**Background**

Plants that load machine tools and stack parts need a floor-mounted six-axis industrial robot arm. Chips, dust and splashing coolant ruin arms with exposed motors and hoses, so this one carries all of that under cover. The maker is a machine-building shop with a regular foundry. It will build 300 arms a year for the middle of the market.

**Goals**

- Carry 20 kg, gripper included, with its centre up to 100 mm in front of the tool face and 50 mm off its axis. Accelerate it at 1 g.
- Reach at least 1,400 mm from the base axis to the wrist centre.
- Turn at least 300° at the base and 300° in forearm roll. Bend the wrist 100° each way and turn the tool 300° each way.
- Reach peak speeds of 100°/s on the three main axes and 240°/s on the three wrist axes.
- Repeat a position within ±0.1 mm.
- Hold position when power fails. If control is lost, the three main axes must be caught mechanically.

**Constraints**

- Mass at most 230 kg; the whole arm can be lifted by crane.
- Four M16 floor anchors on a 300 mm square. The base with its fixed sockets stays within 500 × 450 mm.
- Sealing to IP54, with no cable or hose outside between the base and the forearm's air outlets.
- Two air lines for 6 mm tube, at 6 bar, from base to forearm.
- Existing tools need a 42 mm pilot and twelve M5 threads on a 60 mm circle.
- An existing cabinet supplies 220 V servo power and signals through two heavy-duty rectangular plugs, sizes 24B and 16B.
- The volume doesn't pay for moulds or press dies. Fitters assemble the arm with hand tools.

# The design

**What 20 kg asks of each axis**

The load's centre lies 90 + 100 mm ahead of the wrist centre and 50 mm aside, so its lever there is √(190² + 50²) = 196.5 mm. I estimate the links at 38 kg for the upper arm, 27 for the elbow, 14 for the forearm and 4 for the wrist. With everything stretched level:

- J2: (20 × 1.65 + 4 × 1.45 + 14 × 1.2 + 27 × 0.78 + 38 × 0.3) × 9.81 = 864 N m.
- J3: (20 × 0.95 + 4 × 0.75 + 14 × 0.5 + 27 × 0.08) × 9.81 = 306 N m.
- J4 and J5: 20 × 9.81 × 0.1965 = 39 N m. J6: 20 × 9.81 × 0.05 = 10 N m.

Lifting at 1 g doubles these. J1 carries no weight in its direction of turn. About 130 kg m² at 5.5 rad/s² asks 715 N m.

| Axis | Hold / at 1 g, N m | Drive rated / peak, N m | Peak speed |
|---|---|---|---|
| J1 | 0 / 715 | 980 / 2,450 | 122°/s |
| J2 | 864 / 1,728 | 980 / 2,450 | 122°/s |
| J3 | 306 / 612 | 370 / 1,030 | 165°/s |
| J4 | 39 / 77 | 76 / 216 | 265°/s |
| J5 | 39 / 77 | 44 / 107 | 300°/s |
| J6 | 10 / 20 | 21 / 44 | 450°/s |

**Keeping the middle of every joint free**

Cables may not show, so they must cross the joints inside. That decides the layout.

| Choice | Taken | Rejected, and why |
|---|---|---|
| Upper arm | One beam beside the turret | A fork round the turret needs a second leg and bearing, though the reducer's own bearings already carry the arm |
| J1 to J3 motors | Beside the axis, through spur gears | A motor on the axis blocks the cable way. Without the gears, J2 gets 9.55 × 36.75 × 0.8 = 281 N m of the 864 it needs |
| J5 motor | Across the forearm, with a belt | On the J5 axis it would add its 116 mm length to the fork's width |
| J6 motor | In the wrist body | A motor in the forearm needs a second belt and a bevel pair to pass the J5 axis |

J2 stands 150 mm forward of J1 and 545 mm up. The upper arm is 700 mm long, and the wrist centre lies 740 mm along and 115 mm above J3. Full reach is 150 + 700 + √(740² + 115²) = 1,599 mm.

**Drives**

J1 and J2 share one drive: a 2 kW motor, 20 and 80 teeth of module 2, and a hollow cycloidal reducer of 36.75, which makes 147. J3 has a smaller set with 1 kW and 146. A steel tube through each of these three reducers keeps its grease away from the cables.

J4 uses a hollow strain-wave unit. Its bearing takes 580 N m of tilt, and the forearm asks 2 × 9.81 × (20 × 0.68 + 4 × 0.49 + 14 × 0.25) = 374 N m at 1 g. J5 and J6 use 200 W motors with strain-wave ratios of 100 and 50. The J5 belt runs on two 20-tooth pulleys 175 mm apart, and its motor plate slides 3 mm each way to set the tension.

**A beam that is mostly a cable duct**

At its waist the upper arm is 142 × 110 mm with walls of 8 and 10 mm. There it bends under about 1,100 N m at 1 g: 1.1 × 10⁶ × 71 / (12 × 10⁶) = 7 MPa. Sand-cast A356, once heat-treated to T6, endures about 60 MPa, so strength is no issue at the waist; stiffness and room for the harness set the section. The hubs, cut open for the cables and loaded with up to 1,728 N m at 1 g, are still to be worked out. The beam's middle lies 194 mm beside the forearm's plane, and a bent wrist can put the load 196 mm further out, so the load alone adds 400 N × 0.390 m = 156 N m of twist. A closed box section suits that.

The base is grey iron, where weight does no harm. At 1 g the arm tips it with about 2,000 N m, or up to 2,000 / 0.424 = 4.7 kN on one anchor when it points along the square's diagonal.

**Pieces at 300 a year**

| Pieces | Material | Process and what it asks |
|---|---|---|
| Base | Cast iron | Sand cast; 1.2° draft, 3 mm stock on machined faces |
| Turret, upper arm, elbow, forearm, wrist body | A356 | Sand cast round cores that leave through the joints and windows; heat-treated to T6, then machined at seats |
| Shoulder, elbow, rear and belt covers, cable hood | A356 | Sand cast, rim faced |
| Gears, pinions | 16MnCr5 | Turned, hobbed, case-hardened, ground |
| Cable tubes | C45 | Turned; seal track hardened and ground |
| Trunnion, J4 ring, J5 support, hub and cap, tool flange | C45 | Turned, drilled |
| J2 and J3 stops, J3 dog | C45 | Laser-cut flat shapes, then drilled and reamed |
| J1 dog | 42CrMo4 | The same |
| Flat covers and plates | Steel or 5052 sheet | Laser-cut; only the wrist guard is folded |
| Gaskets, cable clamps | NBR | Cut from sheet |
| Tube bushes, dust ring | Acetal | Turned |

Motors with brakes and absolute encoders, reducers, bearings, seals, belt, plugs and the J5 flat cable set are bought.

**One harness through four axes**

The bundle is 39 mm across at J1, 29 mm in the arm and 21 mm in the forearm. Rubber clamps hold it on both sides of each joint, and it twists between them. At J1, 165° over 920 mm is 179° a metre. J5 has no room for such a twist, so two flat leads wind round a hub like a clock spring.

**Catching a runaway axis**

- J1: a dog meets a rubber-sleeved 30 mm steel pin, which bends and is renewed.
- J2: a lug crushes a soft aluminium block. A steel horn ends the swing 3.2° past the range.
- J3: polyurethane blocks.
- J5: a lug in a slot, with small aluminium blocks.

**Assembly and service**

The shoulder, elbow and forearm are built as units on the bench. The shoulder is bolted to the base from inside, then the upper arm, elbow and forearm follow. The finished harness is fed up from the base, plug by plug, before the covers close. With the shoulder cover off, the J1 motor comes out through the turret's hatch and J2's through the open side; J3's under the elbow cover, J4's under the rear cover and J5's under the belt cover.

The brakes sit in these motors, so the arm drops once J2's or J3's is drawn out, and the tool can swing down once J4's or J5's is. So the service manual calls for the forearm to be slung from a crane by a strap first, and for the tool to come off.

**Check against the brief**

- 20 kg at 1 g: met on drive torque, tightest at J2 (864 of 980 N m held) and J5 (39 of 44). The tilt ratings of the J1, J2, J3 and J6 reducer bearings, and the load on J5's two thin ball bearings, are to be confirmed with the suppliers.
- Reach: met, 1,599 mm.
- Travel: met; base 330°, roll 340°, wrist ±120°, tool ±360°.
- Speed: at least 122°/s and 265°/s as peak, if the motors can run that fast. Every motor then runs above its rated speed, so none can hold it continuously: the large ones are rated at 2,000 W / 9.55 N m = 209 rad/s, or 2,000 rpm, and 122°/s needs 2,990 rpm. J3 needs about 4,000 rpm, and J4 and J5 about 5,000; the top speeds of all six are to be confirmed with the motors' supplier.
- Repeatability: to be tested.
- Holding without power: every motor has a brake; to be tested under load.
- Mechanical stops: fitted to J1, J2 and J3; crash energy to be tested.
- Mass: estimated at 203 kg, with 58 for the base, 62 for the turret and 83 for the links, which is under 230. To be weighed.
- Crane: two M12 sling threads in the turret; lift to be tested. Both threads run level, so the crane pulls their eyebolts sideways, and a type rated for that must be chosen first. The elbow's two M8 threads take an eyebolt only in the shop, to lift the elbow and forearm. It is good for 140 kg, and a crane hooked to it would hang about 203 kg there, so the arm is delivered without it.
- Floor: met; 300 mm anchor square, base about 429 × 375 mm with sockets.
- IP54: gaskets and lip seals are in place; to be tested.
- No outside lines: met.
- Air: two lines and fittings for 6 mm tube; flow to be tested.
- Tool face: met, with a 42 mm pilot and twelve M5 threads on a 60 mm circle. Cabinet plugs: met, with sockets of sizes 24B and 16B.
- Hand tools: the screws take hex keys, but the J1 pin has 0.04 mm of interference in its bore. How a fitter seats it without a press is to be worked out.
- Moulds and dies: none for the shop's own pieces. The J5 cable set has a moulded hub and connector block; its supplier is to be asked whether they need a new mould.
- Price: not costed.

**Trade-offs I accept**

- Some moving bends are tight: 68 mm on a 9 mm lead is 7.6 times its thickness. The castings have no room for more, so the harness is a wearing part. Its life in these bends isn't shown; it must be confirmed with the cables' supplier and tested before release.
- Only the controller limits J4 and J6. A runaway J4 would overtwist the harness, so whether it needs a stop stays open.
- After a crash, the J1 pin or the aluminium blocks must be replaced. A J5 crash also costs its upper bearing.
- J2 has no balancer, so its motor and brake hold the whole arm.

design.py (build123d, millimetres) builds the pieces and their assembly, and ends with product, the parts list, where each made piece names the folder of its shop programs. Its other words: bodies: what moves as one, the first standing still; joins: how the copies of a body hold; joints: a tree, each at 0 in the pose drawn; couples: gears, screws, belts and cables; cables: drawn only; order: each copy with the way it comes from, and how far; show: about six seconds of the product at work; stands: false if it is held, hung or bolted down; mounted: what a wall, door or bench holds; yearly: how many are made in a year; spec: the ratings, loads, sizes and flows of such a product; drives: what moves each axis; tools: tool points with their payload. Part 1 of 5:

FILE: design.py
"""Six-axis handling robot, 20 kg, with all motors and cables enclosed."""

import functools
import itertools
import math
from typing import NamedTuple

from build123d import *


# ---------------------------------------------------------------- axes and pose
J2_HEIGHT, J2_FORWARD = 545, 150
ARM_LENGTH = 700
J4_OFFSET, FOREARM_LENGTH = 115, 740
FLANGE_REACH = 90
J1_ANGLE, J3_ANGLE, J4_ANGLE, J5_ANGLE = -18, -3, 2, 18

# Each link has a frame of its own: the arm points along -y, and the covers are on +x.
BASE = Location()
TURRET = Rot(0, 0, J1_ANGLE)
ARM = TURRET * Pos(0, -J2_FORWARD, J2_HEIGHT)
ELBOW = ARM * Pos(0, 0, ARM_LENGTH) * Rot(J3_ANGLE, 0, 0)
FOREARM = ELBOW * Pos(0, 0, J4_OFFSET) * Rot(0, J4_ANGLE, 0)
WRIST = FOREARM * Pos(0, -FOREARM_LENGTH, 0) * Rot(0, 0, J5_ANGLE)

# ---------------------------------------------------------------- shop standards
X, Y, Z = Vector(1, 0, 0), Vector(0, 1, 0), Vector(0, 0, 1)
STOCK = 3  # on cast faces that are machined
DRAFT = math.tan(math.radians(1.2))
FIT = 0.03  # off every pilot that slips into an H7 seat
PRESS, DOWEL_PRESS = 0.02, 0.03  # interference of a ring, and of a dowel, in a casting
THIN_PRESS, SMALL_PRESS, PUSH_FIT = 0.01, 0.006, 0.01  # interference of a thin bearing, and of a small one, in steel; play in their inner rings
DOWEL_TRAVEL, SEAT_RELIEF = 0.5, 0.3  # of a dowel to each side in its slot; under a shoulder that must not bear
LEAD, EDGE_BREAK, TOOTH_LEAD = 0.5, 0.3, 0.8  # lead-in chamfers
DRILL_POINT = 0.5 / math.tan(math.radians(70))
GASKET, GASKET_SET = 1.0, 0.8  # as cut, and squeezed
PITCH = {3: 0.5, 4: 0.7, 5: 0.8, 6: 1.0, 8: 1.25, 10: 1.5, 12: 1.75, 16: 2.0}
CLEARANCE = {3: 3.4, 4: 4.5, 5: 5.5, 6: 6.6, 8: 9, 10: 11, 16: 18}
COUNTERBORE = {3: 6.5, 4: 8, 5: 10, 6: 11, 8: 15, 10: 17.5}
CAP_HEAD = {3: (5.5, 2.5), 4: (7, 3), 5: (8.5, 4), 6: (10, 5), 8: (13, 6), 10: (16, 8), 12: (18, 10), 16: (24, 14)}  # ISO 4762: head, key
BUTTON_HEAD = {3: (5.7, 1.65, 2), 4: (7.6, 2.2, 2.5), 5: (9.5, 2.75, 3), 8: (14, 4.4, 5), 10: (17.5, 5.5, 6)}  # ISO 7380: head, height, key
WASHER = {4: (4.3, 9, 0.8), 8: (8.4, 16, 1.6), 10: (10.5, 20, 2)}  # ISO 7089: bore, outside, thickness
DOWEL_LENGTH = {10: 30, 12: 35}  # ISO 8734, hardened
SEAL_LEAD = {15: (0.9, 2), 35: (1.5, 5), 42: (1.7, 5), 55: (1.9, 6)}  # DIN 3760, the cone on a shaft that opens a seal's lip: depth, length


# ---------------------------------------------------------------- outlines
def box(u0, v0, u1, v1, r):
    """The corner circles of a rounded rectangle."""
    return [(u0 + r, v0 + r, r), (u1 - r, v0 + r, r), (u1 - r, v1 - r, r), (u0 + r, v1 - r, r)]


def square(side, r, u=0, v=0):
    return box(u - side / 2, v - side / 2, u + side / 2, v + side / 2, r)


def normals(circles):
    """The outward direction of the straight run that leaves each circle."""
    return [math.atan2(b[1] - a[1], b[0] - a[0]) - math.acos((a[2] - b[2]) / math.dist(a[:2], b[:2])) for a, b in zip(circles, circles[1:] + circles[:1])]


def inset(circles, by, least=1.0):
    """The same outline moved inward; no corner gets tighter than least."""
    if len(circles) == 1:
        return [(*circles[0][:2], circles[0][2] - by)]
    ways, moved = normals(circles), []
    for k, (u, v, r) in enumerate(circles):
        half = (ways[k] - ways[k - 1]) % math.tau / 2
        back = max(least - (r - by), 0) / math.cos(half) if r > 0 else 0
        moved.append((u - back * math.cos(ways[k] - half), v - back * math.sin(ways[k] - half), max(r - by, least) if r > 0 else r - by))
    return moved


def hull(circles):
    """Those of the circles that a band round them all would touch."""
    return list(dict.fromkeys(max(circles, key=lambda c: c[0] * u + c[1] * v + c[2]) for u, v in circle(2, 72)))


def band(circles, plane=Plane.XY):
    """The outline of lines and arcs round circles (u, v, r), anticlockwise; r = 0 is a sharp corner, a negative r a hollow one."""
    if len(circles) == 1:
        return plane * Wire.make_circle(circles[0][2], Plane((*circles[0][:2], 0)))
    ways, edges = normals(circles), []
    rim = lambda c, a: (c[0] + c[2] * math.cos(a), c[1] + c[2] * math.sin(a))
    for k, c in enumerate(circles):
        sweep = (ways[k] - ways[k - 1]) % math.tau - (math.tau if c[2] < 0 else 0)
        if c[2]:
            edges.append(Edge.make_three_point_arc(rim(c, ways[k - 1]), rim(c, ways[k] - sweep / 2), rim(c, ways[k])))
        edges.append(Edge.make_line(rim(c, ways[k]), rim(circles[(k + 1) % len(circles)], ways[k])))
    return plane * Wire(edges)


def prism(plane, circles, start, end):
    return Solid.extrude(Face(band(circles, plane.offset(start))), plane.z_dir * (end - start))


def tapered(plane, *levels):
    """A solid ruled through (height, circles) levels."""
    return Solid.make_loft([band(circles, plane.offset(height)) for height, circles in levels], ruled=True)


def drafted(plane, circles, *ends, draft=DRAFT, edge=0, least=1.0):
    """A prism that is widest on the plane and leans in toward one end or two; edge rounds their rims."""
    solid = tapered(plane, *sorted([(0, circles)] + [(end, inset(circles, abs(end) * draft, least)) for end in ends]))
    rims = [e for e in solid.edges() if any(abs(plane.to_local_coords(e @ 0.5).Z - end) < 1e-3 for end in ends)]
    return solid.fillet(edge, rims) if edge else solid


def spun(at, way, profile):
    """A solid of revolution from (radius, distance along way) points."""
    plane = Plane(at, z_dir=way)
    return Solid.revolve(Face(Wire.make_polygon([plane.from_local_coords((r, 0, z)) for r, z in profile])), 360, Axis(at, way))


def rod(at, way, d, length):
    return Solid.make_cylinder(d / 2, length, Plane(at, z_dir=way))


def circle(pcd, count, start=None):
    """Points on a bolt circle; they straddle the u axis unless start says otherwise."""
    angles = [math.radians((180 / count if start is None else start) + 360 * k / count) for k in range(count)]
    return [(pcd / 2 * math.cos(a), pcd / 2 * math.sin(a)) for a in angles]


def polar(radius, *angles):
    return [circle(2 * radius, 1, angle)[0] for angle in angles]


def sector(radii, start, end):
    """The face between two radii and two angles."""
    inner, outer = (polar(radius, start, (start + end) / 2, end) for radius in radii)
    return Face(Wire([Edge.make_line(inner[0], outer[0]), Edge.make_three_point_arc(*outer), Edge.make_line(outer[2], inner[2]), Edge.make_three_point_arc(*inner[::-1])]))


def grid(us, vs):
    return [(u, v) for u in us for v in vs]


def pm(value, middle=0):
    return middle - value, middle + value


def on(plane, points, level=0):
    return [plane.from_local_coords((u, v, level)) for u, v in points]


SIDE = Plane.YZ  # u = y, v = z, toward +x
FRONT = Plane.XZ  # u = x, v = z, toward -y
PLAN = Plane.XY


# ---------------------------------------------------------------- machined features
class Drilled(NamedTuple):
    """Holes that start at the points and run along way. depth is that of the full diameter, or of the thread."""

    name: str
    points: list
    way: Vector
    d: float
    depth: float
    pitch: float = 0
    head: tuple = ()  # counterbore: diameter, depth
    reamed: bool = False
    lead: float = 0

    @property
    def drill(self):
        return round(self.d - self.pitch + 0.01, 1) if self.pitch else round(self.d - 0.2, 1) if self.reamed else self.d

    @property
    def drilled_depth(self):
        return self.depth + (2.5 * self.pitch if self.pitch else 1.0 * self.reamed)

    def solids(self):
        mouth = [(self.d / 2 + self.lead, 0), (self.d / 2, self.lead)] if self.lead else [(self.d / 2, 0)]
        top = [(self.head[0] / 2, 0), (self.head[0] / 2, self.head[1]), (self.d / 2, self.head[1])] if self.head else mouth
        pilot = [(self.drill / 2, self.depth), (self.drill / 2, self.drilled_depth)] if self.drill < self.d else []
        profile = [(0, 0), *top, (self.d / 2, self.depth), *pilot, (0, self.drilled_depth + self.drill * DRILL_POINT)]
        return [spun(p, self.way, profile) for p in self.points]

    def threads(self):
        return [{"male": False, "d": self.d, "pitch": self.pitch, "from": tuple(p), "to": tuple(p + self.way * self.depth)} for p in self.points if self.pitch]


class Bored(NamedTuple):
    """A round seat or face. cored: the hole that is there already; over: metal that stands above its mouth."""

    name: str
    at: Vector
    way: Vector
    d: float
    depth: float
    cored: float = 0
    lead: float = 0
    over: float = 0
    fit: bool = False

    def solids(self):
        r = self.d / 2
        above = [(r + self.lead, -self.over)] if self.over or not self.lead else []
        mouth = [(r + self.lead, 0), (r, self.lead)] if self.lead else []
        return [spun(self.at, self.way, [(0, -self.over), *above, *mouth, (r, self.depth), (0, self.depth)])]


class Milled(NamedTuple):
    """A face or pocket: all that stands within the outline, up to height above the plane, is cut away."""

    name: str
    plane: Plane
    outline: list
    height: float

    def solids(self):
        return [prism(self.plane, self.outline, 0, self.height)]


class Ring(NamedTuple):
    """A face between two radii, cut free for height along way."""

    name: str
    at: Vector
    way: Vector
    inner: float
    outer: float
    height: float

    def solids(self):
        return [spun(self.at, self.way, [(self.inner, 0), (self.outer, 0), (self.outer, self.height), (self.inner, self.height)])]


def tapped(name, points, way, d, depth, pitch=None):
    return Drilled(name, points, way, d, depth, pitch or PITCH[d])


def cleared(name, points, way, d, depth, sunk=0):
    """Clearance holes for screws of size d, counterbored by sunk."""
    return Drilled(name, points, way, CLEARANCE[d], depth, head=(COUNTERBORE[d], sunk) if sunk else ())


def reamed(name, points, way, d, depth, lead=0):
    return Drilled(name, points, way, d, depth, reamed=True, lead=lead)


def hole_and_slot(points, way, d, depth):
    """For two dowels: the first places the piece, and the second only keeps it from turning."""
    plane = Plane(points[1] + way * depth, x_dir=points[0] - points[1], z_dir=-way)
    return dict(dowel=reamed("dowel", points[:1], way, d, depth), slot=Milled("dowel slot", plane, [(u, 0, (d + FIT) / 2) for u in pm(DOWEL_TRAVEL)], depth))


def faced(name, at, way, height=STOCK + 1, size=700):
    """A face at the outside of a casting; way points out of the metal."""
    return Milled(name, Plane(at, z_dir=way), square(size, 40), height)


def machine(*features):
    """Cuts the faces and seats, and then the holes."""
    for kind in ((Milled, Ring), Bored, Drilled):
        if cuts := [solid for feature in features if isinstance(feature, kind) for solid in feature.solids()]:
            add(cuts, mode=Mode.SUBTRACT)


class Turned(NamedTuple):
    """A stepped round piece along z from start; each step is (diameter, where it ends)."""

    start: float
    outer: list
    inner: list
    edge: float = LEAD
    mouth: float = 0  # the chamfer in the bore, if it is another
    nose: tuple = ()  # a cone in place of the last chamfer outside: depth, length
    necks: tuple = ()  # grooves outside: diameter, from, to
    grooves: tuple = ()  # and in the bore

    def profile(self, inside=False):
        """(radius, z) points, with every outside corner broken."""
        steps, sign, edge, points = (self.inner, -1, self.mouth or self.edge, []) if inside else (self.outer, 1, self.edge, [])
        for k, (d, end) in enumerate(steps):
            begin, r = steps[k - 1][1] if k else self.start, d / 2
            before, after = (min(max(sign * (d - steps[n][0]) / 2, 0), edge) if 0 <= n < len(steps) else edge for n in (k - 1, k + 1))
            points += [(r - sign * before, begin), (r, begin + before), (r, end - after), (r - sign * after, end)]
        points = list(dict.fromkeys((round(r, 4), round(z, 4)) for r, z in points))
        if self.nose and not inside:
            points[-2:] = [(r, end - self.nose[1]), (r - self.nose[0], end)]
        return points

    def section(self):
        hollow = self.profile(True)[::-1] if self.inner else [(0, self.outer[-1][1]), (0, self.start)]
        return Face(Wire.make_polygon([(r, 0, z) for r, z in self.profile() + hollow]))

    def recesses(self):
        widest = max(d for d, _ in self.outer)
        return [Ring("neck", Z * start, Z, d / 2, widest, end - start) for d, start, end in self.necks] + [Bored("groove", Z * start, Z, d, end - start) for d, start, end in self.grooves]


def gear_outline(module, teeth, backlash):
    """Involute teeth of 20 degrees, the first on +x."""
    pitch = module * teeth / 2
    base, tip, root = pitch * math.cos(math.radians(20)), pitch + module, pitch - 1.25 * module
    involute = lambda r: math.tan(a := math.acos(min(base / r, 1))) - a
    half = lambda r: (math.pi * module / 2 - backlash) / (2 * pitch) + involute(pitch) - involute(r)
    at = lambda r, a: (r * math.cos(a), r * math.sin(a))
    foot, edges = max(base, root), []
    for k in range(teeth):
        a, step = math.tau * k / teeth, math.tau / teeth
        for side in (-1, 1):
            edges.append(Edge.make_three_point_arc(*(at(r, a + side * half(r)) for r in (foot, (foot + tip) / 2, tip))))
            if foot > root:
                edges.append(Edge.make_line(at(root, a + side * half(foot)), at(foot, a + side * half(foot))))
        edges.append(Edge.make_three_point_arc(at(tip, a - half(tip)), at(tip, a), at(tip, a + half(tip))))
        edges.append(Edge.make_three_point_arc(at(root, a + half(foot)), at(root, a + step / 2), at(root, a + step - half(foot))))
    return Wire(edges)


# ---------------------------------------------------------------- sculpted beams
def even(rows, count=18):
    """Rows at even steps, on curves that pass through the given ones and never overshoot them."""
    steps = [b[0] - a[0] for a, b in zip(rows, rows[1:])]
    rates = [[(v - u) / h for u, v in zip(a, b)] for a, b, h in zip(rows, rows[1:], steps)]
    slopes = [rates[0], *([2 * p * q / (p + q) if p * q > 0 else 0 for p, q in zip(a, b)] for a, b in zip(rates, rates[1:])), rates[-1]]
    out = []
    for i in range(count):
        s, k = i * sum(steps) / (count - 1), 0
        while k < len(steps) - 1 and s > steps[k]:
            s, k = s - steps[k], k + 1
        t, h = s / steps[k], steps[k]
        out.append([(1 + 2 * t) * (1 - t) ** 2 * a + t * (1 - t) ** 2 * h * p + t * t * (3 - 2 * t) * b + t * t * (t - 1) * h * q for a, b, p, q in zip(rows[k], rows[k + 1], slopes[k], slopes[k + 1])])
    return out


def flowing(plane, section, rows, count):
    """A smooth solid through rows (height, sizes ...), each of which section turns into an outline."""
    return Solid.make_loft([band(section(*sizes), plane.offset(height)) for height, *sizes in even(rows, count)])


def blend(part, radius, above=-1000):
    """Rounds the corner that the last body made with the rest."""
    fillet([edge for edge in part.edges(Select.NEW) if (edge @ 0.5).Z > above], radius)


# ---------------------------------------------------------------- bought drives
class Motor(NamedTuple):
    """An AC servo motor with brake and absolute encoder. Its face is z = 0 and its shaft points to +z; the sockets are on +x."""

    label: str
    frame: float
    flange: float
    pilot: tuple  # diameter, height
    pcd: float
    screw: int
    shaft: tuple  # diameter, length
    shoulder: float
    key: float
    lengths: tuple  # stator, brake, encoder
    cap: tuple  # encoder cap: diameter, and its flat
    land: tuple  # half sizes of the face that it stands on
    grams: tuple  # stator, rotor, brake, encoder
    power: tuple  # keyed socket: its mouth, the way it faces, thread, length; one that faces +y stands on an elbow
    signal: tuple

    def outline(self):
        return box(-self.land[0], -self.land[1], *self.land, 20.5)


MOTOR_2KW = Motor("AC servo motor 220 V 2 kW 9.55 N m, 130 flange, 24 V brake, absolute encoder, shaft seal, PTC thermal protector", 130, 12, (110, 6), 145, 8, (19, 45), 8, 6, (110, 35, 32), (88, 36), (68, 61),
                  (4700, 2000, 1350, 350), ((84, 24, -85), Y, 23, 24), ((52, 0, -161), X, 17, 18))
MOTOR_1KW = Motor("AC servo motor 220 V 1 kW 3.18 N m, 80 flange, 24 V brake, absolute encoder, shaft seal, PTC thermal protector", 80, 8, (70, 3), 90, 6, (16, 35), 5, 5, (95, 37, 30), (60, 22), (44, 44),
                  (1950, 750, 700, 200), ((48, 0, -55), X, 17, 10), ((30, 0, -144), X, 12, 10))
MOTOR_400W = Motor("AC servo motor 220 V 400 W 1.27 N m, 60 flange, 24 V brake, absolute encoder, shaft seal, PTC thermal protector", 60, 7, (50, 3), 70, 4, (14, 30), 5, 5, (75, 33, 25), (52, 21), (34.5, 34.5),
                   (850, 300, 350, 100), ((30, 8, -124), X, 12, 10), ((30, -8, -124), X, 12, 10))
MOTOR_200W = MOTOR_400W._replace(label="AC servo motor 220 V 200 W 0.64 N m, 60 flange, 24 V brake, absolute encoder, shaft seal, PTC thermal protector", shaft=(11, 25), key=4, lengths=(58, 33, 25),
                                 cap=(44, 10), grams=(600, 200, 350, 100), power=((15, 8, -107), X, 12, 6), signal=((15, -8, -107), X, 12, 6))
KEYWAY_DEPTH = {4: 1.8, 5: 2.3, 6: 2.8}  # DIN 6885, in the hub
END_SCREW = {19: 6, 16: 5, 14: 5, 11: 4}  # in the shaft's end
END_THREAD = {6: 16, 5: 12.5, 4: 10}  # DIN 332 DS: its depth
END_WASHER = {6: (22, 2), 5: (18, 2), 4: (15, 1.25)}


class Gears(NamedTuple):
    module: float
    wheel: int
    pinion: int
    width: float

    @property
    def distance(self):
        return self.module * (self.wheel + self.pinion) / 2

    @property
    def backlash(self):
        return 0.04 * self.module


class Cycloid(NamedTuple):
    """A hollow two-stage cycloidal reducer with what drives it. Levels run from the carrier's face toward the motor."""

    label: str
    ratio: float
    carrier: float
    body: tuple  # diameter, from level
    flange: tuple  # diameter, from level
    spigot: tuple  # diameter, from level (the face that bears), to level
    case_screws: tuple  # size, count, circle
    carrier_screws: tuple
    hub: tuple  # pilot, flange
    hub_screws: tuple
    tube: tuple  # the seal's track, bore, flange, its screws' circle
    seal: tuple  # outside, width
    gears: Gears
    gear_level: float
    motor: Motor
    motor_level: float
    grams: tuple  # case, carrier, input hub

    @property
    def roof(self):
        """The level of the gear room's roof, where the tube's seal begins."""
        return self.gear_level + self.gears.width + 4

    @property
    def pinion_way(self):
        return self.gears.module * (self.gears.pinion + 2) + 4

    @property
    def dowel(self):
        """One of the screws' size, on the carrier's bolt circle."""
        return polar(self.carrier_screws[2] / 2, 0)

    @property
    def grease_way(self):
        """Through a crank bore of the carrier, so that fresh grease crosses the whole reducer."""
        return polar(self.carrier_screws[2] / 2, 270)


BIG = Cycloid("hollow cycloidal reducer 100C, ratio 36.75, 980 N m", 36.75, 180, (212, 7), (252, 36), (210, 56, 68), (10, 12, 230), (10, 12, 140), (70, 102), (6, 6, 88),
              (55, 49, 82, 70), (70, 8), Gears(2, 80, 20, 20), 78, MOTOR_2KW, 123, (7800, 10500, 1200))
SMALL = Cycloid("hollow cycloidal reducer 35C, ratio 36.57, 412 N m", 36.57, 130, (160, 6), (192, 32), (160, 48, 58), (8, 8, 176), (8, 12, 104), (52, 80), (5, 6, 68),
                (42, 37, 66, 54), (55, 7), Gears(1.5, 96, 24, 15), 68, MOTOR_1KW, 104, (3900, 5000, 600))
CARRIER_SINK = 4  # a carrier's depth in its seat
CARRIER_DOWEL = (12, 4, 4)  # a diamond pin: the lengths of its shank, its lands and its tapered nose
TUBE_FLANGE, TUBE_GAP = 4, 5  # the flange's thickness; play in the casting behind the seal
TRACK_LENGTH, TRACK_STEP, TRACK_RELIEF = 26, 1, (0.4, 2)  # a tube's ground end; how much thicker the rest is; the wheel's run-out: under the track's diameter, width
SEAL_LIP = 0.3  # where a seal's lip lies, as a share of its width
BUSH_WALL, BUSH_GRIP, BUSH_LIP, BUSH_PLAY = 1.5, 10, 4, 0.1  # the plastic bush in a cable tube's end
BUSH_BEAD, BUSH_GROOVE = (0.4, 3), (0.5, 3.15)  # its bead, and the groove that this snaps into: height, width
CASE_DOWELS, CASE_DOWEL, CASE_DOWEL_DEPTH = (180, 210), 10, 18  # in a large reducer's flange, for the J1 dog: their angles
J2_STOP_DOWELS, J2_STOP_DOWEL = pm(30), 12  # and opposite them, for the J2 stop
O_RING, O_GROOVE = 3, (2.4, 4)  # cord; depth and width of its groove
MOTOR_O_RING, MOTOR_GROOVE = 1.5, (1.15, 2)  # the same, round a motor's pilot
HOUSING_WALL = 10
BOSS, BOSS_HEIGHT = 22, 19  # for a grease port or an earth stud, over the room that it stands on
PORT, DRAIN, STUD = 10, 6, (6, 10)  # threads of the grease ports; earth studs: thread, depth
SEALING_WASHER = {10: (10.2, 13.9, 1), 6: (6.2, 9.9, 1), 4: (4.2, 7.9, 1)}  # DIN 7603 A
PORT_ANGLE, STUD_ANGLE = -115, 180  # on a gear room's dome, from its motor
CLAMP_WIDTH, CLAMP_SLIT, CLAMP_SQUEEZE, CLIP_BAND, CLIP_SCREW = 15, 0.6, 1.5, 1, 6


class Clip(NamedTuple):
    """A P-clip that squeezes a rubber clamp round the harness. The leads run along z; the tab lies on a post at -y, and points along x."""

    plane: Plane
    bore: float

    @property
    def hole(self):
        return self.bore / 2 + 8, -self.bore / 2 - CLIP_BAND

    @property
    def seat(self):
        return self.plane.from_local_coords((*self.hole, 0))

    def post(self, length):
        return Solid.make_cone(BOSS / 2, BOSS / 2 + length * DRAFT, length, Plane(self.seat, z_dir=-self.plane.y_dir))

    def thread(self):
        return tapped("clip screw", [self.seat], -self.plane.y_dir, CLIP_SCREW, 13)


J1_DRIVE = Plane((0, 0, 211), x_dir=(0.28, 0.96, 0), z_dir=Z)  # in the turret; x points to the motor
J2_DRIVE = Plane((-140, -J2_FORWARD, J2_HEIGHT), x_dir=Y, z_dir=X)  # in the turret
J3_DRIVE = Plane((-130, 0, 0), x_dir=(0, -0.8, 0.6), z_dir=X)  # in the elbow
J1_CARRIER = PLAN.offset(J1_DRIVE.origin.Z)  # in the base
J2_CARRIER = SIDE.offset(J2_DRIVE.origin.X)  # in the arm
J3_CARRIER = Plane((J3_DRIVE.origin.X, 0, ARM_LENGTH), x_dir=Y, z_dir=X)  # in the arm


def motor_seat(plane, drive, sockets):
    return Plane(plane.from_local_coords((drive.gears.distance, 0, drive.motor_level)), x_dir=sockets, z_dir=-plane.z_dir)


J1_MOTOR = motor_seat(J1_DRIVE, BIG, X)
J2_MOTOR = motor_seat(J2_DRIVE, BIG, -Z)
J3_MOTOR = motor_seat(J3_DRIVE, SMALL, Y)


def motor_fixings(joint, seat, motor, depth):
    """The pilot, the face and the tapped holes that take a servo motor."""
    return dict(
        pilot=Bored(f"{joint} motor pilot", seat.origin + seat.z_dir * MOTOR_GROOVE[0], seat.z_dir, motor.pilot[0], motor.pilot[1] + 0.5 - MOTOR_GROOVE[0], 0, EDGE_BREAK, MOTOR_GROOVE[0] + STOCK + 1, True),
        ring=Bored(f"{joint} motor O-ring", seat.origin, seat.z_dir, motor.pilot[0] + 2 * MOTOR_GROOVE[1], MOTOR_GROOVE[0], motor.pilot[0], over=STOCK + 1),
        face=Milled(f"{joint} motor face", Plane(seat.origin, x_dir=seat.x_dir, z_dir=-seat.z_dir), motor.outline(), STOCK + 1),
        screws=tapped(f"{joint} motor screws", on(seat, circle(motor.pcd, 4)), seat.z_dir, motor.screw, depth))


def drive_fixings(joint, plane, seat, drive, stock=STOCK):
    """All that is machined in a housing for one cycloidal drive."""
    (size, count, pcd), (spigot, face, end), way = drive.case_screws, drive.spigot, plane.z_dir
    level, roof = lambda z: plane.from_local_coords((0, 0, z)), drive.roof
    return dict(
        case_face=Bored(f"{joint} reducer face", level(face), way, drive.flange[0] + 3, 0, spigot - 2 * STOCK, over=stock + 1),
        spigot=Bored(f"{joint} reducer seat", level(face), way, spigot, end - face + 0.5, drive.gears.module * drive.gears.wheel, 2 * LEAD, fit=True),
        seal=Bored(f"{joint} tube seal", level(roof), way, drive.seal[0], drive.seal[1], drive.tube[0] - 5, 2 * LEAD, 1, True),
        tube=Bored(f"{joint} tube way", level(roof), way, drive.tube[0] + TUBE_GAP, drive.motor_level - roof + 1, drive.tube[0] - 5),
        case=tapped(f"{joint} case screws", on(plane, circle(pcd, count), face), way, size, 2.4 * size),
        pinion=Bored(f"{joint} pinion way", seat.origin, seat.z_dir, drive.pinion_way, drive.motor_level - end + 0.5),
        **motor_fixings(joint, seat, drive.motor, 2 * drive.motor.screw - 0.5))


def dome_bosses(plane, drive):
    """The tops of the bosses on a gear room: a grease port and an earth stud."""
    radius = drive.gears.module * drive.gears.wheel / 2 - 14
    return on(plane, polar(radius, PORT_ANGLE, STUD_ANGLE), drive.roof + BOSS_HEIGHT)


def boss_top(name, at, way):
    return Bored(f"{name} face", at, way, BOSS + 4, 0, over=STOCK + 1)


def dome_fixings(joint, plane, drive):
    (fill, stud), way = dome_bosses(plane, drive), -plane.z_dir
    return dict(
        fill_face=boss_top(f"{joint} fill port", fill, way), earth_face=boss_top("earth stud", stud, way),
        port=tapped(f"{joint} fill port", [fill], way, PORT, BOSS_HEIGHT + 4), earth=tapped("earth stud", [stud], way, *STUD))


def boss(top, way, length=BOSS_HEIGHT - 4):
    return rod(top - way * STOCK, way, BOSS, length + STOCK)


def carrier_fixings(joint, plane, drive, wall, stock):
    """A carrier in a wall of that thickness: the seat centres it, one dowel clocks it, and the screws' friction carries 1.8 times the peak torque or more."""
    (size, count, pcd), way = drive.carrier_screws, -plane.z_dir
    return dict(
        seat=Bored(f"{joint} carrier seat", plane.origin - way * CARRIER_SINK, way, drive.carrier, CARRIER_SINK, drive.tube[2], 2 * LEAD, fit=True),
        heads=Bored(f"{joint} screw face", plane.origin + way * wall, -way, pcd + 2 * size + 2, 0, drive.tube[2], over=stock + 1),
        screws=cleared(f"{joint} carrier screws", on(plane, circle(pcd, count), -wall), -way, size, wall + 1),
        dowel=reamed(f"{joint} carrier dowel", on(plane, drive.dowel), way, size, sum(CARRIER_DOWEL[1:]) + 1, LEAD))


def gear_housing(plane, seat, drive):
    """The cast metal round a drive's gears: bolt ring, dome, seal boss, and the motor's pad on four posts."""
    face, roof, top, motor = drive.spigot[1], drive.roof, drive.motor_level, drive.motor
    ring, dome, boss = drive.flange[0] / 2 + 3, drive.gears.module * drive.gears.wheel / 2 + 6 + HOUSING_WALL, drive.seal[0] / 2 + 8
    ring_top, pad = face + 3.2 * drive.case_screws[0], motor.pilot[1] + 8
    profile = [(0, face - 30), (ring, face - 30), (ring, ring_top - 3), (ring - 3, ring_top), (dome + 5, ring_top + 1), (dome, ring_top + 5),
               (dome - 1, roof + HOUSING_WALL - 3), (dome - 4, roof + HOUSING_WALL), (boss + 2, roof + HOUSING_WALL + 1), (boss, top - 1), (0, top - 1)]
    column = rod(seat.origin, seat.z_dir, drive.pinion_way + 2 * HOUSING_WALL, top - face + 30)
    posts = [rod(p, seat.z_dir, 2.6 * motor.screw, top - face + 28) for p in on(seat, circle(motor.pcd, 4), 2)]
    return [spun(plane.origin, plane.z_dir, profile), prism(seat, square(motor.frame + 6, 18), 1.5, pad), prism(seat, inset(motor.outline(), 2), -STOCK, 3), column, *posts]


def gear_room(plane, seat, drive):
    """The cored room of a drive's gears, which runs out at both ends, and the way of its pinion."""
    (spigot, face, end), roof = drive.spigot, drive.roof
    room, way = drive.gears.module * drive.gears.wheel / 2 + 6, drive.tube[0] / 2 - 2.5
    profile = [(0, face - 25), (spigot / 2 - STOCK, face - 25), (spigot / 2 - STOCK, end - 2), (room, end - 2), (room, roof - 3), (room - 3, roof),
               (way, roof), (way, drive.motor_level + 5), (0, drive.motor_level + 5)]
    return [spun(plane.origin, plane.z_dir, profile), rod(seat.origin - seat.z_dir * 5, seat.z_dir, drive.pinion_way - 2 * STOCK, drive.motor_level - end + 2.5)]


# ---------------------------------------------------------------- base
FOOT_SIDE, FOOT_HEIGHT, ANCHOR_SQUARE = 370, 25, 300
ANCHOR_PLATE, ANCHOR_PLATE_THICK = (55, 4), 4  # side, and how far it lies outward of the bolt
ANCHOR_SEAT = FOOT_HEIGHT - 2  # the floor of a recess that keeps the plate from turning
ANCHOR_GRIP = ANCHOR_SEAT + ANCHOR_PLATE_THICK + 3
CONE_FOOT, CONE_TOP, BASE_HEIGHT, BASE_WALL = 166, 128, 215, 11
BASE_ROOF = 22  # under the J1 carrier
FRONT_BOX_HALF, FRONT_BOX_HEIGHT = 75, 165
SIDE_BOX_HALF, SIDE_BOX_END, SIDE_BOX_HEIGHT = 119, -208, 180
BASE_LUG, BASE_LUG_TOP = (-194, 98, -144, 114), 214  # x0, y0, x1, y1
FRONT_WINDOW = box(-54, 34, 54, 146, 12)
SIDE_WINDOW = box(-94, 30, 94, 156, 12)
GREASE_PORT = Vector(0, -136, 197)  # it feeds J1 through the crank bores of the carrier
DRAIN_AT, DRAIN_END, DRAIN_BALL, DRAIN_DEPTH = -131, -60, 16, 7  # this groove lets water out from under the bottom plate
BOTTOM_RECESS, BOTTOM_OPENING, BOTTOM_SCREWS = (314, 7.5), 284, circle(298, 12)
BOARD_WALL, BOARD_WALL_TOP, BOARD_SPACER = 155, 126, 4  # behind the front cover
BOARD_SIZE, BOARD_THICK = (72, 84), 1.6
BOARD_HOLES = grid(pm(BOARD_SIZE[0] / 2 - 5), pm(BOARD_SIZE[1] / 2 - 5))
BOARD_SEAT = Plane((0, -BOARD_WALL, 80), x_dir=-X, z_dir=-Y)
BASE_CLIP = Clip(Plane((-100, 68, 50), x_dir=-Y, z_dir=X), 48)
BASE_STUD = Vector(0, 54, J1_CARRIER.origin.Z - BASE_ROOF)
BASE_PARTING = PLAN.offset(-STOCK)
BASE_FRONT, BASE_END = FRONT.offset(FOOT_SIDE / 2), Plane((SIDE_BOX_END, 0, 0), x_dir=-Y, z_dir=-X)
BASE_COVER_SCREWS, CONNECTOR_SCREWS = grid(pm(63), (13, 153)), grid(pm(104), (22, 93, 165))
ANCHORS, LUG_CENTRES = grid(pm(ANCHOR_SQUARE / 2), pm(ANCHOR_SQUARE / 2)), grid([(BASE_LUG[0] + BASE_LUG[2]) / 2], pm((BASE_LUG[1] + BASE_LUG[3]) / 2))
J1_STOP_SEAT, J1_MARK_BLOCK_SCREW = SIDE_BOX_HEIGHT - 2, (-196, 0)
J1_STOP_AT, J1_STOP_PIN, J1_STOP_DEPTH, J1_STOP_BOSS = Vector(-159, 0, J1_STOP_SEAT), (30, 71), 48, 62  # pin: diameter, height
DUST_RING_SCREWS = circle(232, 4)
BASE_CUTS = dict(
    sole=faced("mounting face", (0, 0, 0), -Z, STOCK + 6),
    top=Bored("top face", Vector(0, 0, BASE_HEIGHT), -Z, 2 * CONE_TOP + 6, 0, BIG.tube[2], over=STOCK + 1),
    **carrier_fixings("J1", J1_CARRIER, BIG, BASE_ROOF, STOCK),
    anchors=cleared("anchors", on(PLAN, ANCHORS), Z, 16, FOOT_HEIGHT + 1),
    front=faced("cover face", BASE_FRONT.origin, -Y, 8),
    end=faced("connector face", BASE_END.origin, -X, 8),
    cover=tapped("cover screws", on(BASE_FRONT, BASE_COVER_SCREWS), Y, 4, 10),
    connector=tapped("connector plate screws", on(BASE_END, CONNECTOR_SCREWS), X, 5, 12),
    stop_seat=Milled("stop seat", PLAN.offset(J1_STOP_SEAT), box(-225, -31, -135.5, 31, 9.5), 8),
    stop=Bored("stop bore", J1_STOP_AT, -Z, J1_STOP_PIN[0], J1_STOP_DEPTH, 0, 2 * LEAD, fit=True),
    knock_out=Drilled("knock-out hole", [J1_STOP_AT - Z * J1_STOP_DEPTH], -Z, 10, 12),
    mark=tapped("mark block screw", on(PLAN, [J1_MARK_BLOCK_SCREW], J1_STOP_SEAT), -Z, 8, 16),
    bottom=Bored("bottom plate seat", Vector(0, 0, 0), Z, *BOTTOM_RECESS, BOTTOM_OPENING),
    bottom_screws=tapped("bottom plate screws", on(PLAN, BOTTOM_SCREWS, BOTTOM_RECESS[1]), Z, 4, 8.5),
    board=Milled("board seat", FRONT.offset(BOARD_WALL), inset(FRONT_WINDOW, 2.5), STOCK + 1),
    board_screws=tapped("board screws", on(BOARD_SEAT, BOARD_HOLES), Y, 3, 8),
    earth=tapped("earth stud", [BASE_STUD], Z, *STUD),
    clip=BASE_CLIP.thread(),
    lugs=tapped("lug cap screws", on(PLAN, LUG_CENTRES, BASE_LUG_TOP), -Z, 5, 12),
    ring=tapped("dust ring screws", on(PLAN, DUST_RING_SCREWS, BASE_HEIGHT), -Z, 4, 11),
    spot=Bored("grease port face", GREASE_PORT, Y, 19, 0, over=8),
    port=tapped("grease port", [GREASE_PORT], Y, PORT, 14),
    gallery=Drilled("grease gallery", [GREASE_PORT], Y, 8, 70),
    riser=Drilled("grease outlet", on(J1_CARRIER, BIG.grease_way), -Z, 6, J1_CARRIER.origin.Z - GREASE_PORT.Z))


@functools.cache
def base_skin():
    rise = lambda z: z + STOCK
    with BuildPart() as skin:
        add(tapered(PLAN, (-STOCK, [(0, 0, CONE_FOOT)]), (BASE_HEIGHT + STOCK, [(0, 0, CONE_TOP)])).rotate(Axis.Z, 90))
        add(drafted(BASE_PARTING, box(SIDE_BOX_END - 5.5, -SIDE_BOX_HALF - 2, -45, SIDE_BOX_HALF + 2, 7), rise(SIDE_BOX_HEIGHT), edge=3, least=7))
        blend(skin, 5, above=0)
        add(drafted(BASE_PARTING, box(-FRONT_BOX_HALF - 2, -FOOT_SIDE / 2 - 5.5, FRONT_BOX_HALF + 2, -60, 11), rise(FRONT_BOX_HEIGHT), edge=6))
        blend(skin, 5, above=0)
        add(drafted(BASE_PARTING, square(FOOT_SIDE - 1, 7), rise(FOOT_HEIGHT), edge=2))
        blend(skin, 4, above=FOOT_HEIGHT - 0.1)
        for x, y in ANCHORS:
            centre = (c + math.copysign(ANCHOR_PLATE[1] + 10, c) for c in (x, y))
            add(drafted(PLAN.offset(ANCHOR_SEAT), square(ANCHOR_PLATE[0] + 21, 4, *centre), 6, draft=-0.1), mode=Mode.SUBTRACT)
        for x, y in LUG_CENTRES:
            half = ((BASE_LUG[2] - BASE_LUG[0]) / 2, (BASE_LUG[3] - BASE_LUG[1]) / 2)
            add(drafted(PLAN.offset(SIDE_BOX_HEIGHT - 5), box(x - half[0], y - half[1], x + half[0], y + half[1], 3), BASE_LUG_TOP - SIDE_BOX_HEIGHT + 5))
        add(drafted(PLAN.offset(FRONT_BOX_HEIGHT - 5), [(0, GREASE_PORT.Y + 14, 19)], BASE_HEIGHT - FRONT_BOX_HEIGHT, draft=4 * DRAFT, edge=6))
    return skin.part


@functools.cache
def base_room():
    """Open below and at two windows, each of which a plate closes."""
    roof = J1_CARRIER.origin.Z - BASE_ROOF - STOCK
    with BuildPart() as room:
        add(spun((0, 0, 0), Z, [(0, -9), (BOTTOM_OPENING / 2, -9), (BOTTOM_OPENING / 2, FOOT_HEIGHT - 5), (CONE_FOOT - BASE_WALL - 6, FOOT_HEIGHT + 8), (CONE_TOP - BASE_WALL + 7, roof - 8),
                                (CONE_TOP - BASE_WALL - 2, roof), (BIG.tube[2] / 2 + 2, roof), (BIG.tube[2] / 2 + 2, BASE_HEIGHT + 9), (0, BASE_HEIGHT + 9)]))
        add(prism(FRONT, FRONT_WINDOW, 100, FOOT_SIDE / 2 + 9))
        add(prism(FRONT, inset(FRONT_WINDOW, -7), 100, FOOT_SIDE / 2 - 16))
        add(prism(BASE_END, SIDE_WINDOW, -100, 9))
        add(prism(BASE_END, box(BASE_WALL - SIDE_BOX_HALF + 2, 14, SIDE_BOX_HALF - BASE_WALL - 2, SIDE_BOX_HEIGHT - 18, 10), -150, -17))
        add(prism(FRONT, box(-70, FOOT_HEIGHT - 2, 70, BOARD_WALL_TOP, 3), BOARD_WALL - 12, BOARD_WALL + STOCK), mode=Mode.SUBTRACT)
        add(drafted(PLAN.offset(SIDE_BOX_HEIGHT), [(J1_STOP_AT.X - 3, 0, J1_STOP_BOSS / 2 + 3)], -J1_STOP_DEPTH - 12, edge=4), mode=Mode.SUBTRACT)
        add(BASE_CLIP.post(roof - BASE_CLIP.seat.Z), mode=Mode.SUBTRACT)
    return room.part


def make_base():
    with BuildPart() as base:
        add(base_skin())
        add(base_room(), mode=Mode.SUBTRACT)
        machine(*BASE_CUTS.values())
        add(rod((DRAIN_AT, -FOOT_SIDE / 2 - 5, DRAIN_DEPTH - DRAIN_BALL / 2), Y, DRAIN_BALL, FOOT_SIDE / 2 + 5 + DRAIN_END), mode=Mode.SUBTRACT)
    return base.part


# ---------------------------------------------------------------- turret
TURRET_BACK, TURRET_REACH, TURRET_WALL, RIM_WIDTH = -87, 165, 8, 15
TURRET_PARTING = SIDE.offset(TURRET_BACK)
BARREL, BARREL_TIP = [(-J2_FORWARD, 548, 163), (-194, 374, -12)], [(-133, 557, 141), (-181, 408, -12)]  # with the hollow under it: at the back, and at TURRET_REACH
TURRET_CORNERS = [(-107, 282, 9), (120, 302, 10), (170, 326, 8), (184, 566, 6)]  # to take the J1 motor
TURRET_FLANGE = (131, 13)  # radius, thickness
RIM_TILT = 20
RIM = Plane((46, 0, 540), x_dir=Y, z_dir=X.rotate(Axis.Y, -RIM_TILT))
TURRET_LUG, TURRET_LUG_THICK, TURRET_LUG_HOLES = [(-168, 690, 10), (-104, 690, 10), (-152, 761, 9)], 25, [(-144, 742), (-147, 720)]
TURRET_LUG_BOSS = (13, 3)  # round its upper hole: radius, height
HATCH_WELL = box(-48, 20, 160, 171, 12)  # the J1 motor is lowered through it
HATCH_TILT = 25
HATCH = Plane((0, 93, 608), x_dir=X, z_dir=Z.rotate(Axis.X, -HATCH_TILT))
HATCH_SCREWS = [(-66, -90), (-66, -5), (-66, 78), (-16, -90), (12, 96)]
J1_VENT = Vector(-104, 0, 314)
RIM_SCREWS = [(-160, 171), (-222, 149), (-273, 87), (-279, -19), (-223, -106), (-156, -167), (-104, -268), (-31, -262), (42, -256), (114, -250), (170, -150), (176, -30), (-14, 121), (-100, 164)]
HATCH_SEAT, HATCH_THICK = box(-110, -101, 80, 130, 9.5), 3
HATCH_EDGE = Plane(HATCH.offset(GASKET_SET).intersect(RIM).position, x_dir=RIM.z_dir - HATCH.z_dir * RIM.z_dir.dot(HATCH.z_dir), z_dir=HATCH.z_dir)
HATCH_BEVEL = 90 - RIM.z_dir.get_angle(HATCH.z_dir)
RIM_BAR, RIM_BAR_ENDS, RIM_BAR_SCREWS = (18, 16), (-38, 98), grid([-11], (-30, 30, 90))  # it carries the rim on under the hatch: width, depth
RIM_BAR_HOLES = on(HATCH_EDGE, grid([5.5 * math.tan(math.radians(HATCH_BEVEL))], (-12, 72)), -5.5)
COVER_SCREWS = RIM_SCREWS + [tuple(RIM.to_local_coords(p))[:2] for p in RIM_BAR_HOLES]
TURRET_CLIP = Clip(Plane((0, 0, 354), x_dir=-Y, z_dir=Z), BASE_CLIP.bore)
TURRET_RIBS = [(-70, 270, 25), (-110, 175, 35)]  # they tie the J2 gear room to that of J1, and to the barrel: angle about J2, reach, degrees of rise
RIB_START, RIB_THICK, RIB_EDGE, RIB_FILLET = 80, 11, 2, 3
DOME_TOP = BIG.roof + HOUSING_WALL
SLING, TURRET_SLING, SLING_BOSS = 12, (120, 520), 36  # two eyebolts, here and in the lug, lift the whole robot
J1_FACE = J1_DRIVE.origin.Z + BIG.spigot[1]
J1_CUTS, J2_CUTS = drive_fixings("J1", J1_DRIVE, J1_MOTOR, BIG), drive_fixings("J2", J2_DRIVE, J2_MOTOR, BIG)
J2_CUTS |= dome_fixings("J2", J2_DRIVE, BIG)
J1_CUTS["case_face"] = J1_CUTS["case_face"]._replace(d=2 * TURRET_FLANGE[0] + 32)
TURRET_CUTS = dict(
    rim=Milled("cover rim", RIM, box(-330, -300, 230, 230, 40), STOCK + 1),
    cover=tapped("cover screws", on(RIM, RIM_SCREWS), -RIM.z_dir, 5, 12),
    hatch=Milled("hatch seat", HATCH, HATCH_SEAT, 8),
    hatch_screws=tapped("hatch screws", on(HATCH, HATCH_SCREWS), -HATCH.z_dir, 4, 10),
    fixture=cleared("fixture holes", J1_CUTS["case"].points[7:10], Z, 6, 36),  # three of the case screws' holes run through
    vent_face=Bored("J1 grease vent face", J1_VENT, X, 19, 0, over=STOCK + 1),
    vent=tapped("J1 grease vent", [J1_VENT], X, PORT, 22),
    sling=tapped("sling thread", on(TURRET_PARTING, TURRET_LUG_HOLES[:1], TURRET_LUG_THICK + TURRET_LUG_BOSS[1]), -X, SLING, TURRET_LUG_THICK + TURRET_LUG_BOSS[1] + 4),
    rear_sling=tapped("rear sling thread", on(TURRET_PARTING, [TURRET_SLING]), X, SLING, 24),
    clip=TURRET_CLIP.thread(),
    lock=tapped("transport lock thread", on(TURRET_PARTING, TURRET_LUG_HOLES[1:], TURRET_LUG_THICK), -X, 6, TURRET_LUG_THICK + 2))


def turret_prism(by=0, start=0):
    """The turret's outline drawn out along x past its rim, and moved in by so much."""
    length = TURRET_REACH - TURRET_BACK
    near, far = BARREL + TURRET_CORNERS, BARREL_TIP + inset(BARREL + TURRET_CORNERS, length * DRAFT)[2:]
    whole = tapered(TURRET_PARTING, (0, inset(near, by, 3)), (length, inset(far, by, 3)))
    return whole.split(TURRET_PARTING.offset(start), Keep.TOP) if start else whole


@functools.cache
def turret_skin():
    radius, thick = TURRET_FLANGE
    with BuildPart() as skin:
        add(turret_prism())
        split(bisect_by=RIM.offset(STOCK), keep=Keep.BOTTOM)
        add(drafted(TURRET_PARTING, TURRET_LUG, TURRET_LUG_THICK, edge=2))
        add(drafted(TURRET_PARTING.offset(TURRET_LUG_THICK), [(*TURRET_LUG_HOLES[0], TURRET_LUG_BOSS[0])], TURRET_LUG_BOSS[1], draft=0.3))
        add(spun((0, 0, J1_FACE), Z, [(0, -STOCK), (radius, -STOCK), (radius, thick), (radius - 4, 31), (radius - 8, 34), (103, 36), (98, 40), (96, 54), (90, 58), (0, 60)]))
        add(rod(J1_VENT - X * STOCK, X, 26, 25))
    return skin.part


def turret_rib(angle, reach, rise):
    """It stands on the back wall, and its ridge rises out of the roof of the J2 gear room."""
    ridge = Plane((RIB_START, 0, DOME_TOP), z_dir=Z.rotate(Axis.Y, -rise))
    with BuildPart() as rib:
        with BuildSketch(PLAN.offset(TURRET_BACK - J2_DRIVE.origin.X)), Locations((reach, 0)):
            Rectangle(reach - RIB_START + RIB_THICK, RIB_THICK, align=(Align.MAX, Align.CENTER))
        extrude(amount=TURRET_REACH, taper=math.degrees(math.atan(DRAFT)))
        split(bisect_by=ridge, keep=Keep.BOTTOM)
        fillet(rib.faces().sort_by(Axis(ridge.origin, ridge.z_dir))[-1].edges().sort_by(SortBy.LENGTH)[-2:], RIB_EDGE)
    return J2_DRIVE * Rot(0, 0, angle) * rib.part


@functools.cache
def turret_room():
    with BuildPart() as room:
        add(turret_prism(TURRET_WALL, TURRET_WALL + 2))
        split(bisect_by=RIM.offset(-18), keep=Keep.BOTTOM)
        add(turret_prism(RIM_WIDTH, TURRET_WALL + 4))
        add(prism(HATCH, box(-110, -120, 80, 130, 9), -15, 9), mode=Mode.SUBTRACT)
        add(prism(PLAN, HATCH_WELL, 480, 680))
        add(gear_housing(J1_DRIVE, J1_MOTOR, BIG) + gear_housing(J2_DRIVE, J2_MOTOR, BIG), mode=Mode.SUBTRACT)
        add([boss(top, -X) for top in dome_bosses(J2_DRIVE, BIG)], mode=Mode.SUBTRACT)
        add([TURRET_CLIP.post(TURRET_CLIP.seat.X - TURRET_BACK), drafted(TURRET_PARTING, [(*TURRET_SLING, 15)], SLING_BOSS, edge=3)], mode=Mode.SUBTRACT)
        add([turret_rib(*rib) for rib in TURRET_RIBS], mode=Mode.SUBTRACT)
        fillet(room.edges(Select.NEW).filter_by_position(Axis.Z, J1_DRIVE.origin.Z + DOME_TOP, J2_HEIGHT), RIB_FILLET)
        add(gear_room(J1_DRIVE, J1_MOTOR, BIG) + gear_room(J2_DRIVE, J2_MOTOR, BIG))
    return room.part


def make_turret():
    with BuildPart() as turret:
        add(turret_skin())
        add(turret_room(), mode=Mode.SUBTRACT)
        machine(*J1_CUTS.values(), *J2_CUTS.values(), *TURRET_CUTS.values())
    return turret.part


# ---------------------------------------------------------------- shoulder cover, in the frame of the rim
COVER_FLANGE, COVER_WALL, SHOULDER_WALL, COVER_STOCK = 5, 4.5, 5, 2
COVER_CORNERS = dict(A=(-138, 155, 134), B=(-85, 129, 199), C=(-1, 23, 197), D=(49, -223, 116), E=(-83, -235, 154), F=(-115, -157, 190), G=(-140, -108, 191), H=(-198, -47, 191),
                     I=(-225, -30, 156), J=(-254, 73, 74), L=(-215, 142, 5), M=(-268, 59, 5), N=(-250, -50, 5), O=(-168, -135, 5), P=(-107, -256, 5),
                     Q=(-165, 162, 5), R=(170, 20, 5), S=(-87, 148, 5), T=(158, -226, 5))
COVER_FACETS = ["JHB", "BHF", "MNI", "LMJ", "PET", "LAQ", "QAS", "SBR", "BCR", "CTR", "CTD", "ETD"]
COVER_VALLEY = ["NOH", "OPG"]
COVER_CROWN = ("FCD", 900)  # one facet is an arch over its first edge: corners, radius
COVER_SEAT, COVER_PAD = COVER_FLANGE - 0.5, 9  # a spot face under each screw: its level, and the cast pad that gives it stock
COVER_CUTS = dict(rim=faced("rim", (0, 0, 0), -Z, 8), screws=cleared("rim screws", on(PLAN, COVER_SCREWS, COVER_SEAT + 10), -Z, 5, COVER_SEAT + 11, 10))


def facet(name, by):
    a, b, c = (Vector(COVER_CORNERS[k]) for k in name)
    normal = (b - a).cross(c - a).normalized()
    normal *= math.copysign(1, normal.dot(a - Vector(-50, -20, 0)))
    return Plane(a - normal * by, z_dir=normal)

def faceted(by, floor):
    """The cut stone of the shoulder cover, its faces moved in by so much."""
    stone = prism(PLAN, square(800, 1), floor, 300)
    for name in COVER_FACETS:
        stone = stone.split(facet(name, by), Keep.BOTTOM)
    valley = prism(PLAN, square(900, 1), floor - 1, 301)
    for name in COVER_VALLEY:
        valley = valley.split(facet(name, by), Keep.TOP)
    (a, b, c), radius = (Vector(COVER_CORNERS[k]) for k in COVER_CROWN[0]), COVER_CROWN[1]
    along = (b - a).normalized()
    chord = c - a - along * along.dot(c - a)
    centre = a + chord / 2 - facet(COVER_CROWN[0], 0).z_dir * math.sqrt(radius ** 2 - chord.length ** 2 / 4)
    return stone.cut(valley) & Solid.make_cylinder(radius - by, 1200, Plane(centre - along * 600, x_dir=chord, z_dir=along))


@functools.cache
def rim_outline(by):
    """The turret's outline in the plane of its rim."""
    return RIM.to_local_coords(next(f for f in turret_prism(by).split(RIM, Keep.BOTTOM).faces() if f.normal_at().dot(RIM.z_dir) > 0.999))


@functools.cache
def shoulder_cover_skin():
    with BuildPart() as skin:
        add(Solid.extrude(Pos(0, 0, -COVER_STOCK) * rim_outline(0), Z * (COVER_STOCK + COVER_FLANGE)))
        add(faceted(0, COVER_FLANGE - 1))
        add([drafted(PLAN.offset(COVER_SEAT), [(u, v, COVER_PAD / 2)], COVER_STOCK) for u, v in COVER_SCREWS])
    return skin.part


def shoulder_cover_room():
    return faceted(SHOULDER_WALL, -COVER_STOCK)


def make_shoulder_cover():
    with BuildPart() as cover:
        add(shoulder_cover_skin())
        add(shoulder_cover_room(), mode=Mode.SUBTRACT)
        machine(*COVER_CUTS.values())
    return cover.part


# ---------------------------------------------------------------- upper arm
ARM_PARTING, ARM_WALL, ARM_CHAMFER, ARM_CORNER = -160, 8, 15, 14
ARM_ROWS = [(20, 148, -100, -180), (60, 132, -108, -194), (115, 108, -123, -211), (175, 88, -134, -228), (245, 75, -138, -242), (335, 71, -139, -249), (425, 73, -139, -252), (505, 79, -137, -242),
            (570, 87, -127, -225), (630, 98, -116, -211), (690, 106, -110, -204)]  # height, half width, inner and outer side


class Hub(NamedTuple):
    height: float
    radius: float
    inside: float  # the face beside the housing
    plane: Plane
    drive: Cycloid
    wall: float
    room: float  # radius of the cable room
    screws: int
    outside: float  # the face under the cover
    shoulder: float  # where the rim begins to round off


J2_HUB, J3_HUB = Hub(0, 156, -90, J2_CARRIER, BIG, 20, 92, 10, -204, -161), Hub(ARM_LENGTH, 109, -100, J3_CARRIER, SMALL, 18, 70, 6, -213, -192)
ARM_MARK = (box(-49, 143, -10, 192, 4), -92)  # zero mark over the barrel: outline, face
ARM_J3_MARK = ([(-134, ARM_LENGTH + 21, 1), (-116, ARM_LENGTH + 15, 1), (-116, ARM_LENGTH + 27, 1)], 110)


class Stop(NamedTuple):
    """A steel sector about x, with a buffer dovetailed and bonded into each end. Screws hold it down, and dowels take the blow."""

    radii: tuple
    half: float  # degrees of steel to each side
    thick: float
    screws: list
    dowels: list
    buffer: float  # degrees beyond the steel
    buffer_radii: tuple
    dovetail: tuple  # neck, depth


# An overrun of J2 crushes a block of soft aluminium, which is then renewed.
# A steel horn beside it ends the swing 3.2 degrees past the range, with the elbow's hub still above the floor.
J2_STOP = Stop((107, 137), 40, 20, polar(BIG.case_screws[2] / 2, *pm(15)), polar(BIG.case_screws[2] / 2, *J2_STOP_DOWELS), 14, (109, 127), (6, 3))  # on the reducer's flange, inside the hub
J2_HORN, J2_CRUSH = 129, 2.9  # the horn's inner radius, and the degrees by which the block stands before it
# An overrun of J3 squeezes a block of polyurethane, 64 Shore D.
J3_STOP = Stop((111, 141), 19, 15, polar(126, *pm(12.5)), polar(126, *pm(4.5)), 13, (111, 141), (10, 4))
J3_STOP_SEAT, J3_STOP_PAD, STOP_DOWEL = Plane((-114, 0, ARM_LENGTH), x_dir=-Z, z_dir=X), 25, 10
J2_LUG_RADII, J2_LUG_MIDDLE, J2_LUG_HALF = (110, 146), -10, 10.7  # in the hub; it meets a buffer 0.3 degrees past each end of the range
J2_LUG_FOOT, J2_LUG_TOP, J2_LUG_SLOT = -126, -105, 12  # a milled slot makes each flank
J2_HUB_RIB = ((146, 163), 220, 250)  # under the hub's front: radii, from and to what angle
ARM_CABLE_NOTCH = (5.5, 34, 22)  # it lets the harness past a hub cover's rim: from and to how far behind the cover, half width
ARM_CLIP = Clip(Plane((-182, 0, 48), x_dir=Y, z_dir=Z), 42)  # on the screw face in the J2 hub
SUNK_SCREWS, SUNK_SEAT = (2, 3), (WASHER[10][1] + 1, 3)  # the two carrier screws that the harness passes; their seats: diameter, depth
ARM_PAD = (30, -157)  # under the J2 hub: half width, face


def hub_cuts(joint, hub):
    centre, sink = lambda x: Vector(x, 0, hub.height), hub.plane.origin.X + CARRIER_SINK
    return dict(
        rim=Bored(f"{joint} hub face", centre(hub.inside), -X, 2 * hub.radius + 2, 0, hub.drive.body[0], over=STOCK + 1),
        floor=Bored(f"{joint} hub floor", centre(sink), -X, hub.drive.body[0] + 5, 0, hub.drive.tube[2], over=hub.inside - sink),
        **carrier_fixings(joint, hub.plane, hub.drive, hub.wall, STOCK),
        drain=tapped(f"{joint} grease drain", on(hub.plane, hub.drive.grease_way, -hub.wall), X, DRAIN, hub.wall + 2),
        lid=Bored(f"{joint} cover face", centre(hub.outside), X, 2 * hub.room + 34, 0, 2 * hub.room - 6, over=12),
        lid_screws=tapped(f"{joint} cover screws", on(Plane(centre(hub.outside), x_dir=Y, z_dir=X), circle(2 * hub.room + 16, hub.screws, 0)), X, 4, 10))


def lug_flank(side):
    plane = Plane((J2_LUG_FOOT, 0, 0), x_dir=Y.rotate(Axis.X, J2_LUG_MIDDLE + side * J2_LUG_HALF), z_dir=X)
    return Milled("stop lug flank", plane, [(radius, side * J2_LUG_SLOT / 2, J2_LUG_SLOT / 2) for radius in J2_STOP.radii], J2_HUB.inside - J2_LUG_FOOT)


J2_HUB_CUTS, J3_HUB_CUTS = hub_cuts("J2", J2_HUB), hub_cuts("J3", J3_HUB)
ARM_CUTS = dict(
    stop_seat=Ring("stop seat", J3_STOP_SEAT.origin, X, J3_STOP.radii[0] - 1, J3_STOP.radii[1] + 11, 4),
    stop=tapped("stop screws", on(J3_STOP_SEAT, J3_STOP.screws), -X, 8, 16),
    stop_dowels=reamed("stop dowels", on(J3_STOP_SEAT, J3_STOP.dowels), -X, STOP_DOWEL - DOWEL_PRESS, J3_STOP_PAD + 1),
    earth=tapped("earth stud", [Vector(J2_CARRIER.origin.X - J2_HUB.wall, -54, 0)], X, *STUD),
    clip=ARM_CLIP.thread(),
    **{f"sunk_{k}": Bored("sunk screw seat", J2_HUB_CUTS["screws"].points[k], X, *SUNK_SEAT) for k in SUNK_SCREWS},
    lug_top=Ring("stop lug top", X * J2_LUG_TOP, X, J2_LUG_RADII[0] - 2, J2_STOP.radii[1] + 1, STOCK),
    lug_front=lug_flank(1), lug_back=lug_flank(-1),
    pad=Milled("sling pad", SIDE.offset(ARM_PARTING - 16), box(-60, ARM_PAD[1] - 30, 60, ARM_PAD[1], 9.5), 60))


def beam_section(half, inner, outer):
    """Widest at the parting, chamfered toward the turret and rounded outside."""
    near, far, r = half - 1.5 * DRAFT * (inner - ARM_PARTING), half - 1.5 * DRAFT * (ARM_PARTING - outer), 4
    rear = [(inner - r, near - ARM_CHAMFER - 2, r), (inner - ARM_CHAMFER - 2, near - r, r), (ARM_PARTING, half, 0), (outer + ARM_CORNER, far - ARM_CORNER, ARM_CORNER)]
    return rear + [(u, -v, r) for u, v, r in rear[::-1]]


def beam_hollow(half, inner, outer):
    return box(outer + ARM_WALL, ARM_WALL + 2 - half, inner - ARM_WALL, half - ARM_WALL - 2, 18)


@functools.cache
def arm_skin():
    with BuildPart() as skin:
        add(flowing(PLAN, beam_section, ARM_ROWS, 18))
        for hub in (J2_HUB, J3_HUB):
            inside, outside, shoulder = hub.inside + STOCK, hub.outside - STOCK, (hub.shoulder, hub.radius - (ARM_PARTING - hub.shoulder) * DRAFT)
            with BuildSketch(Plane((0, 0, hub.height), x_dir=X, z_dir=Y if hub.height else -Y)):
                with BuildLine():
                    Polyline((outside, hub.room + 14), (outside, 0), (inside, 0), (inside, hub.radius - (inside - ARM_PARTING) * DRAFT), (ARM_PARTING, hub.radius), shoulder)
                    RadiusArc(shoulder, (outside, hub.room + 14), -1.3 * (hub.shoulder - outside))
                make_face()
            revolve(axis=Axis((0, 0, hub.height), X))
        add(drafted(SIDE.offset(-145), ARM_MARK[0], ARM_MARK[1] + 145, edge=2))
        add(drafted(FRONT.offset(J3_HUB.radius - 9), ARM_J3_MARK[0], ARM_J3_MARK[1] - J3_HUB.radius + 9))
        add(drafted(J3_STOP_SEAT.offset(-21), [(*p, 22) for p in polar(sum(J3_STOP.radii) / 2, -J3_STOP.half, 0, J3_STOP.half)], 23, draft=0.3))
        add(drafted(SIDE.offset(ARM_PARTING), box(-ARM_PAD[0], ARM_PAD[1] - STOCK, ARM_PAD[0], -120, 5), 26, -14))
        (inner, outer), start, end = J2_HUB_RIB
        loft([SIDE.offset(ARM_PARTING) * sector((inner, outer), start, end), SIDE.offset(J2_HUB.inside - 2) * sector((inner, outer - 1.5), start + 0.6, end - 0.6)], ruled=True)
    return skin.part
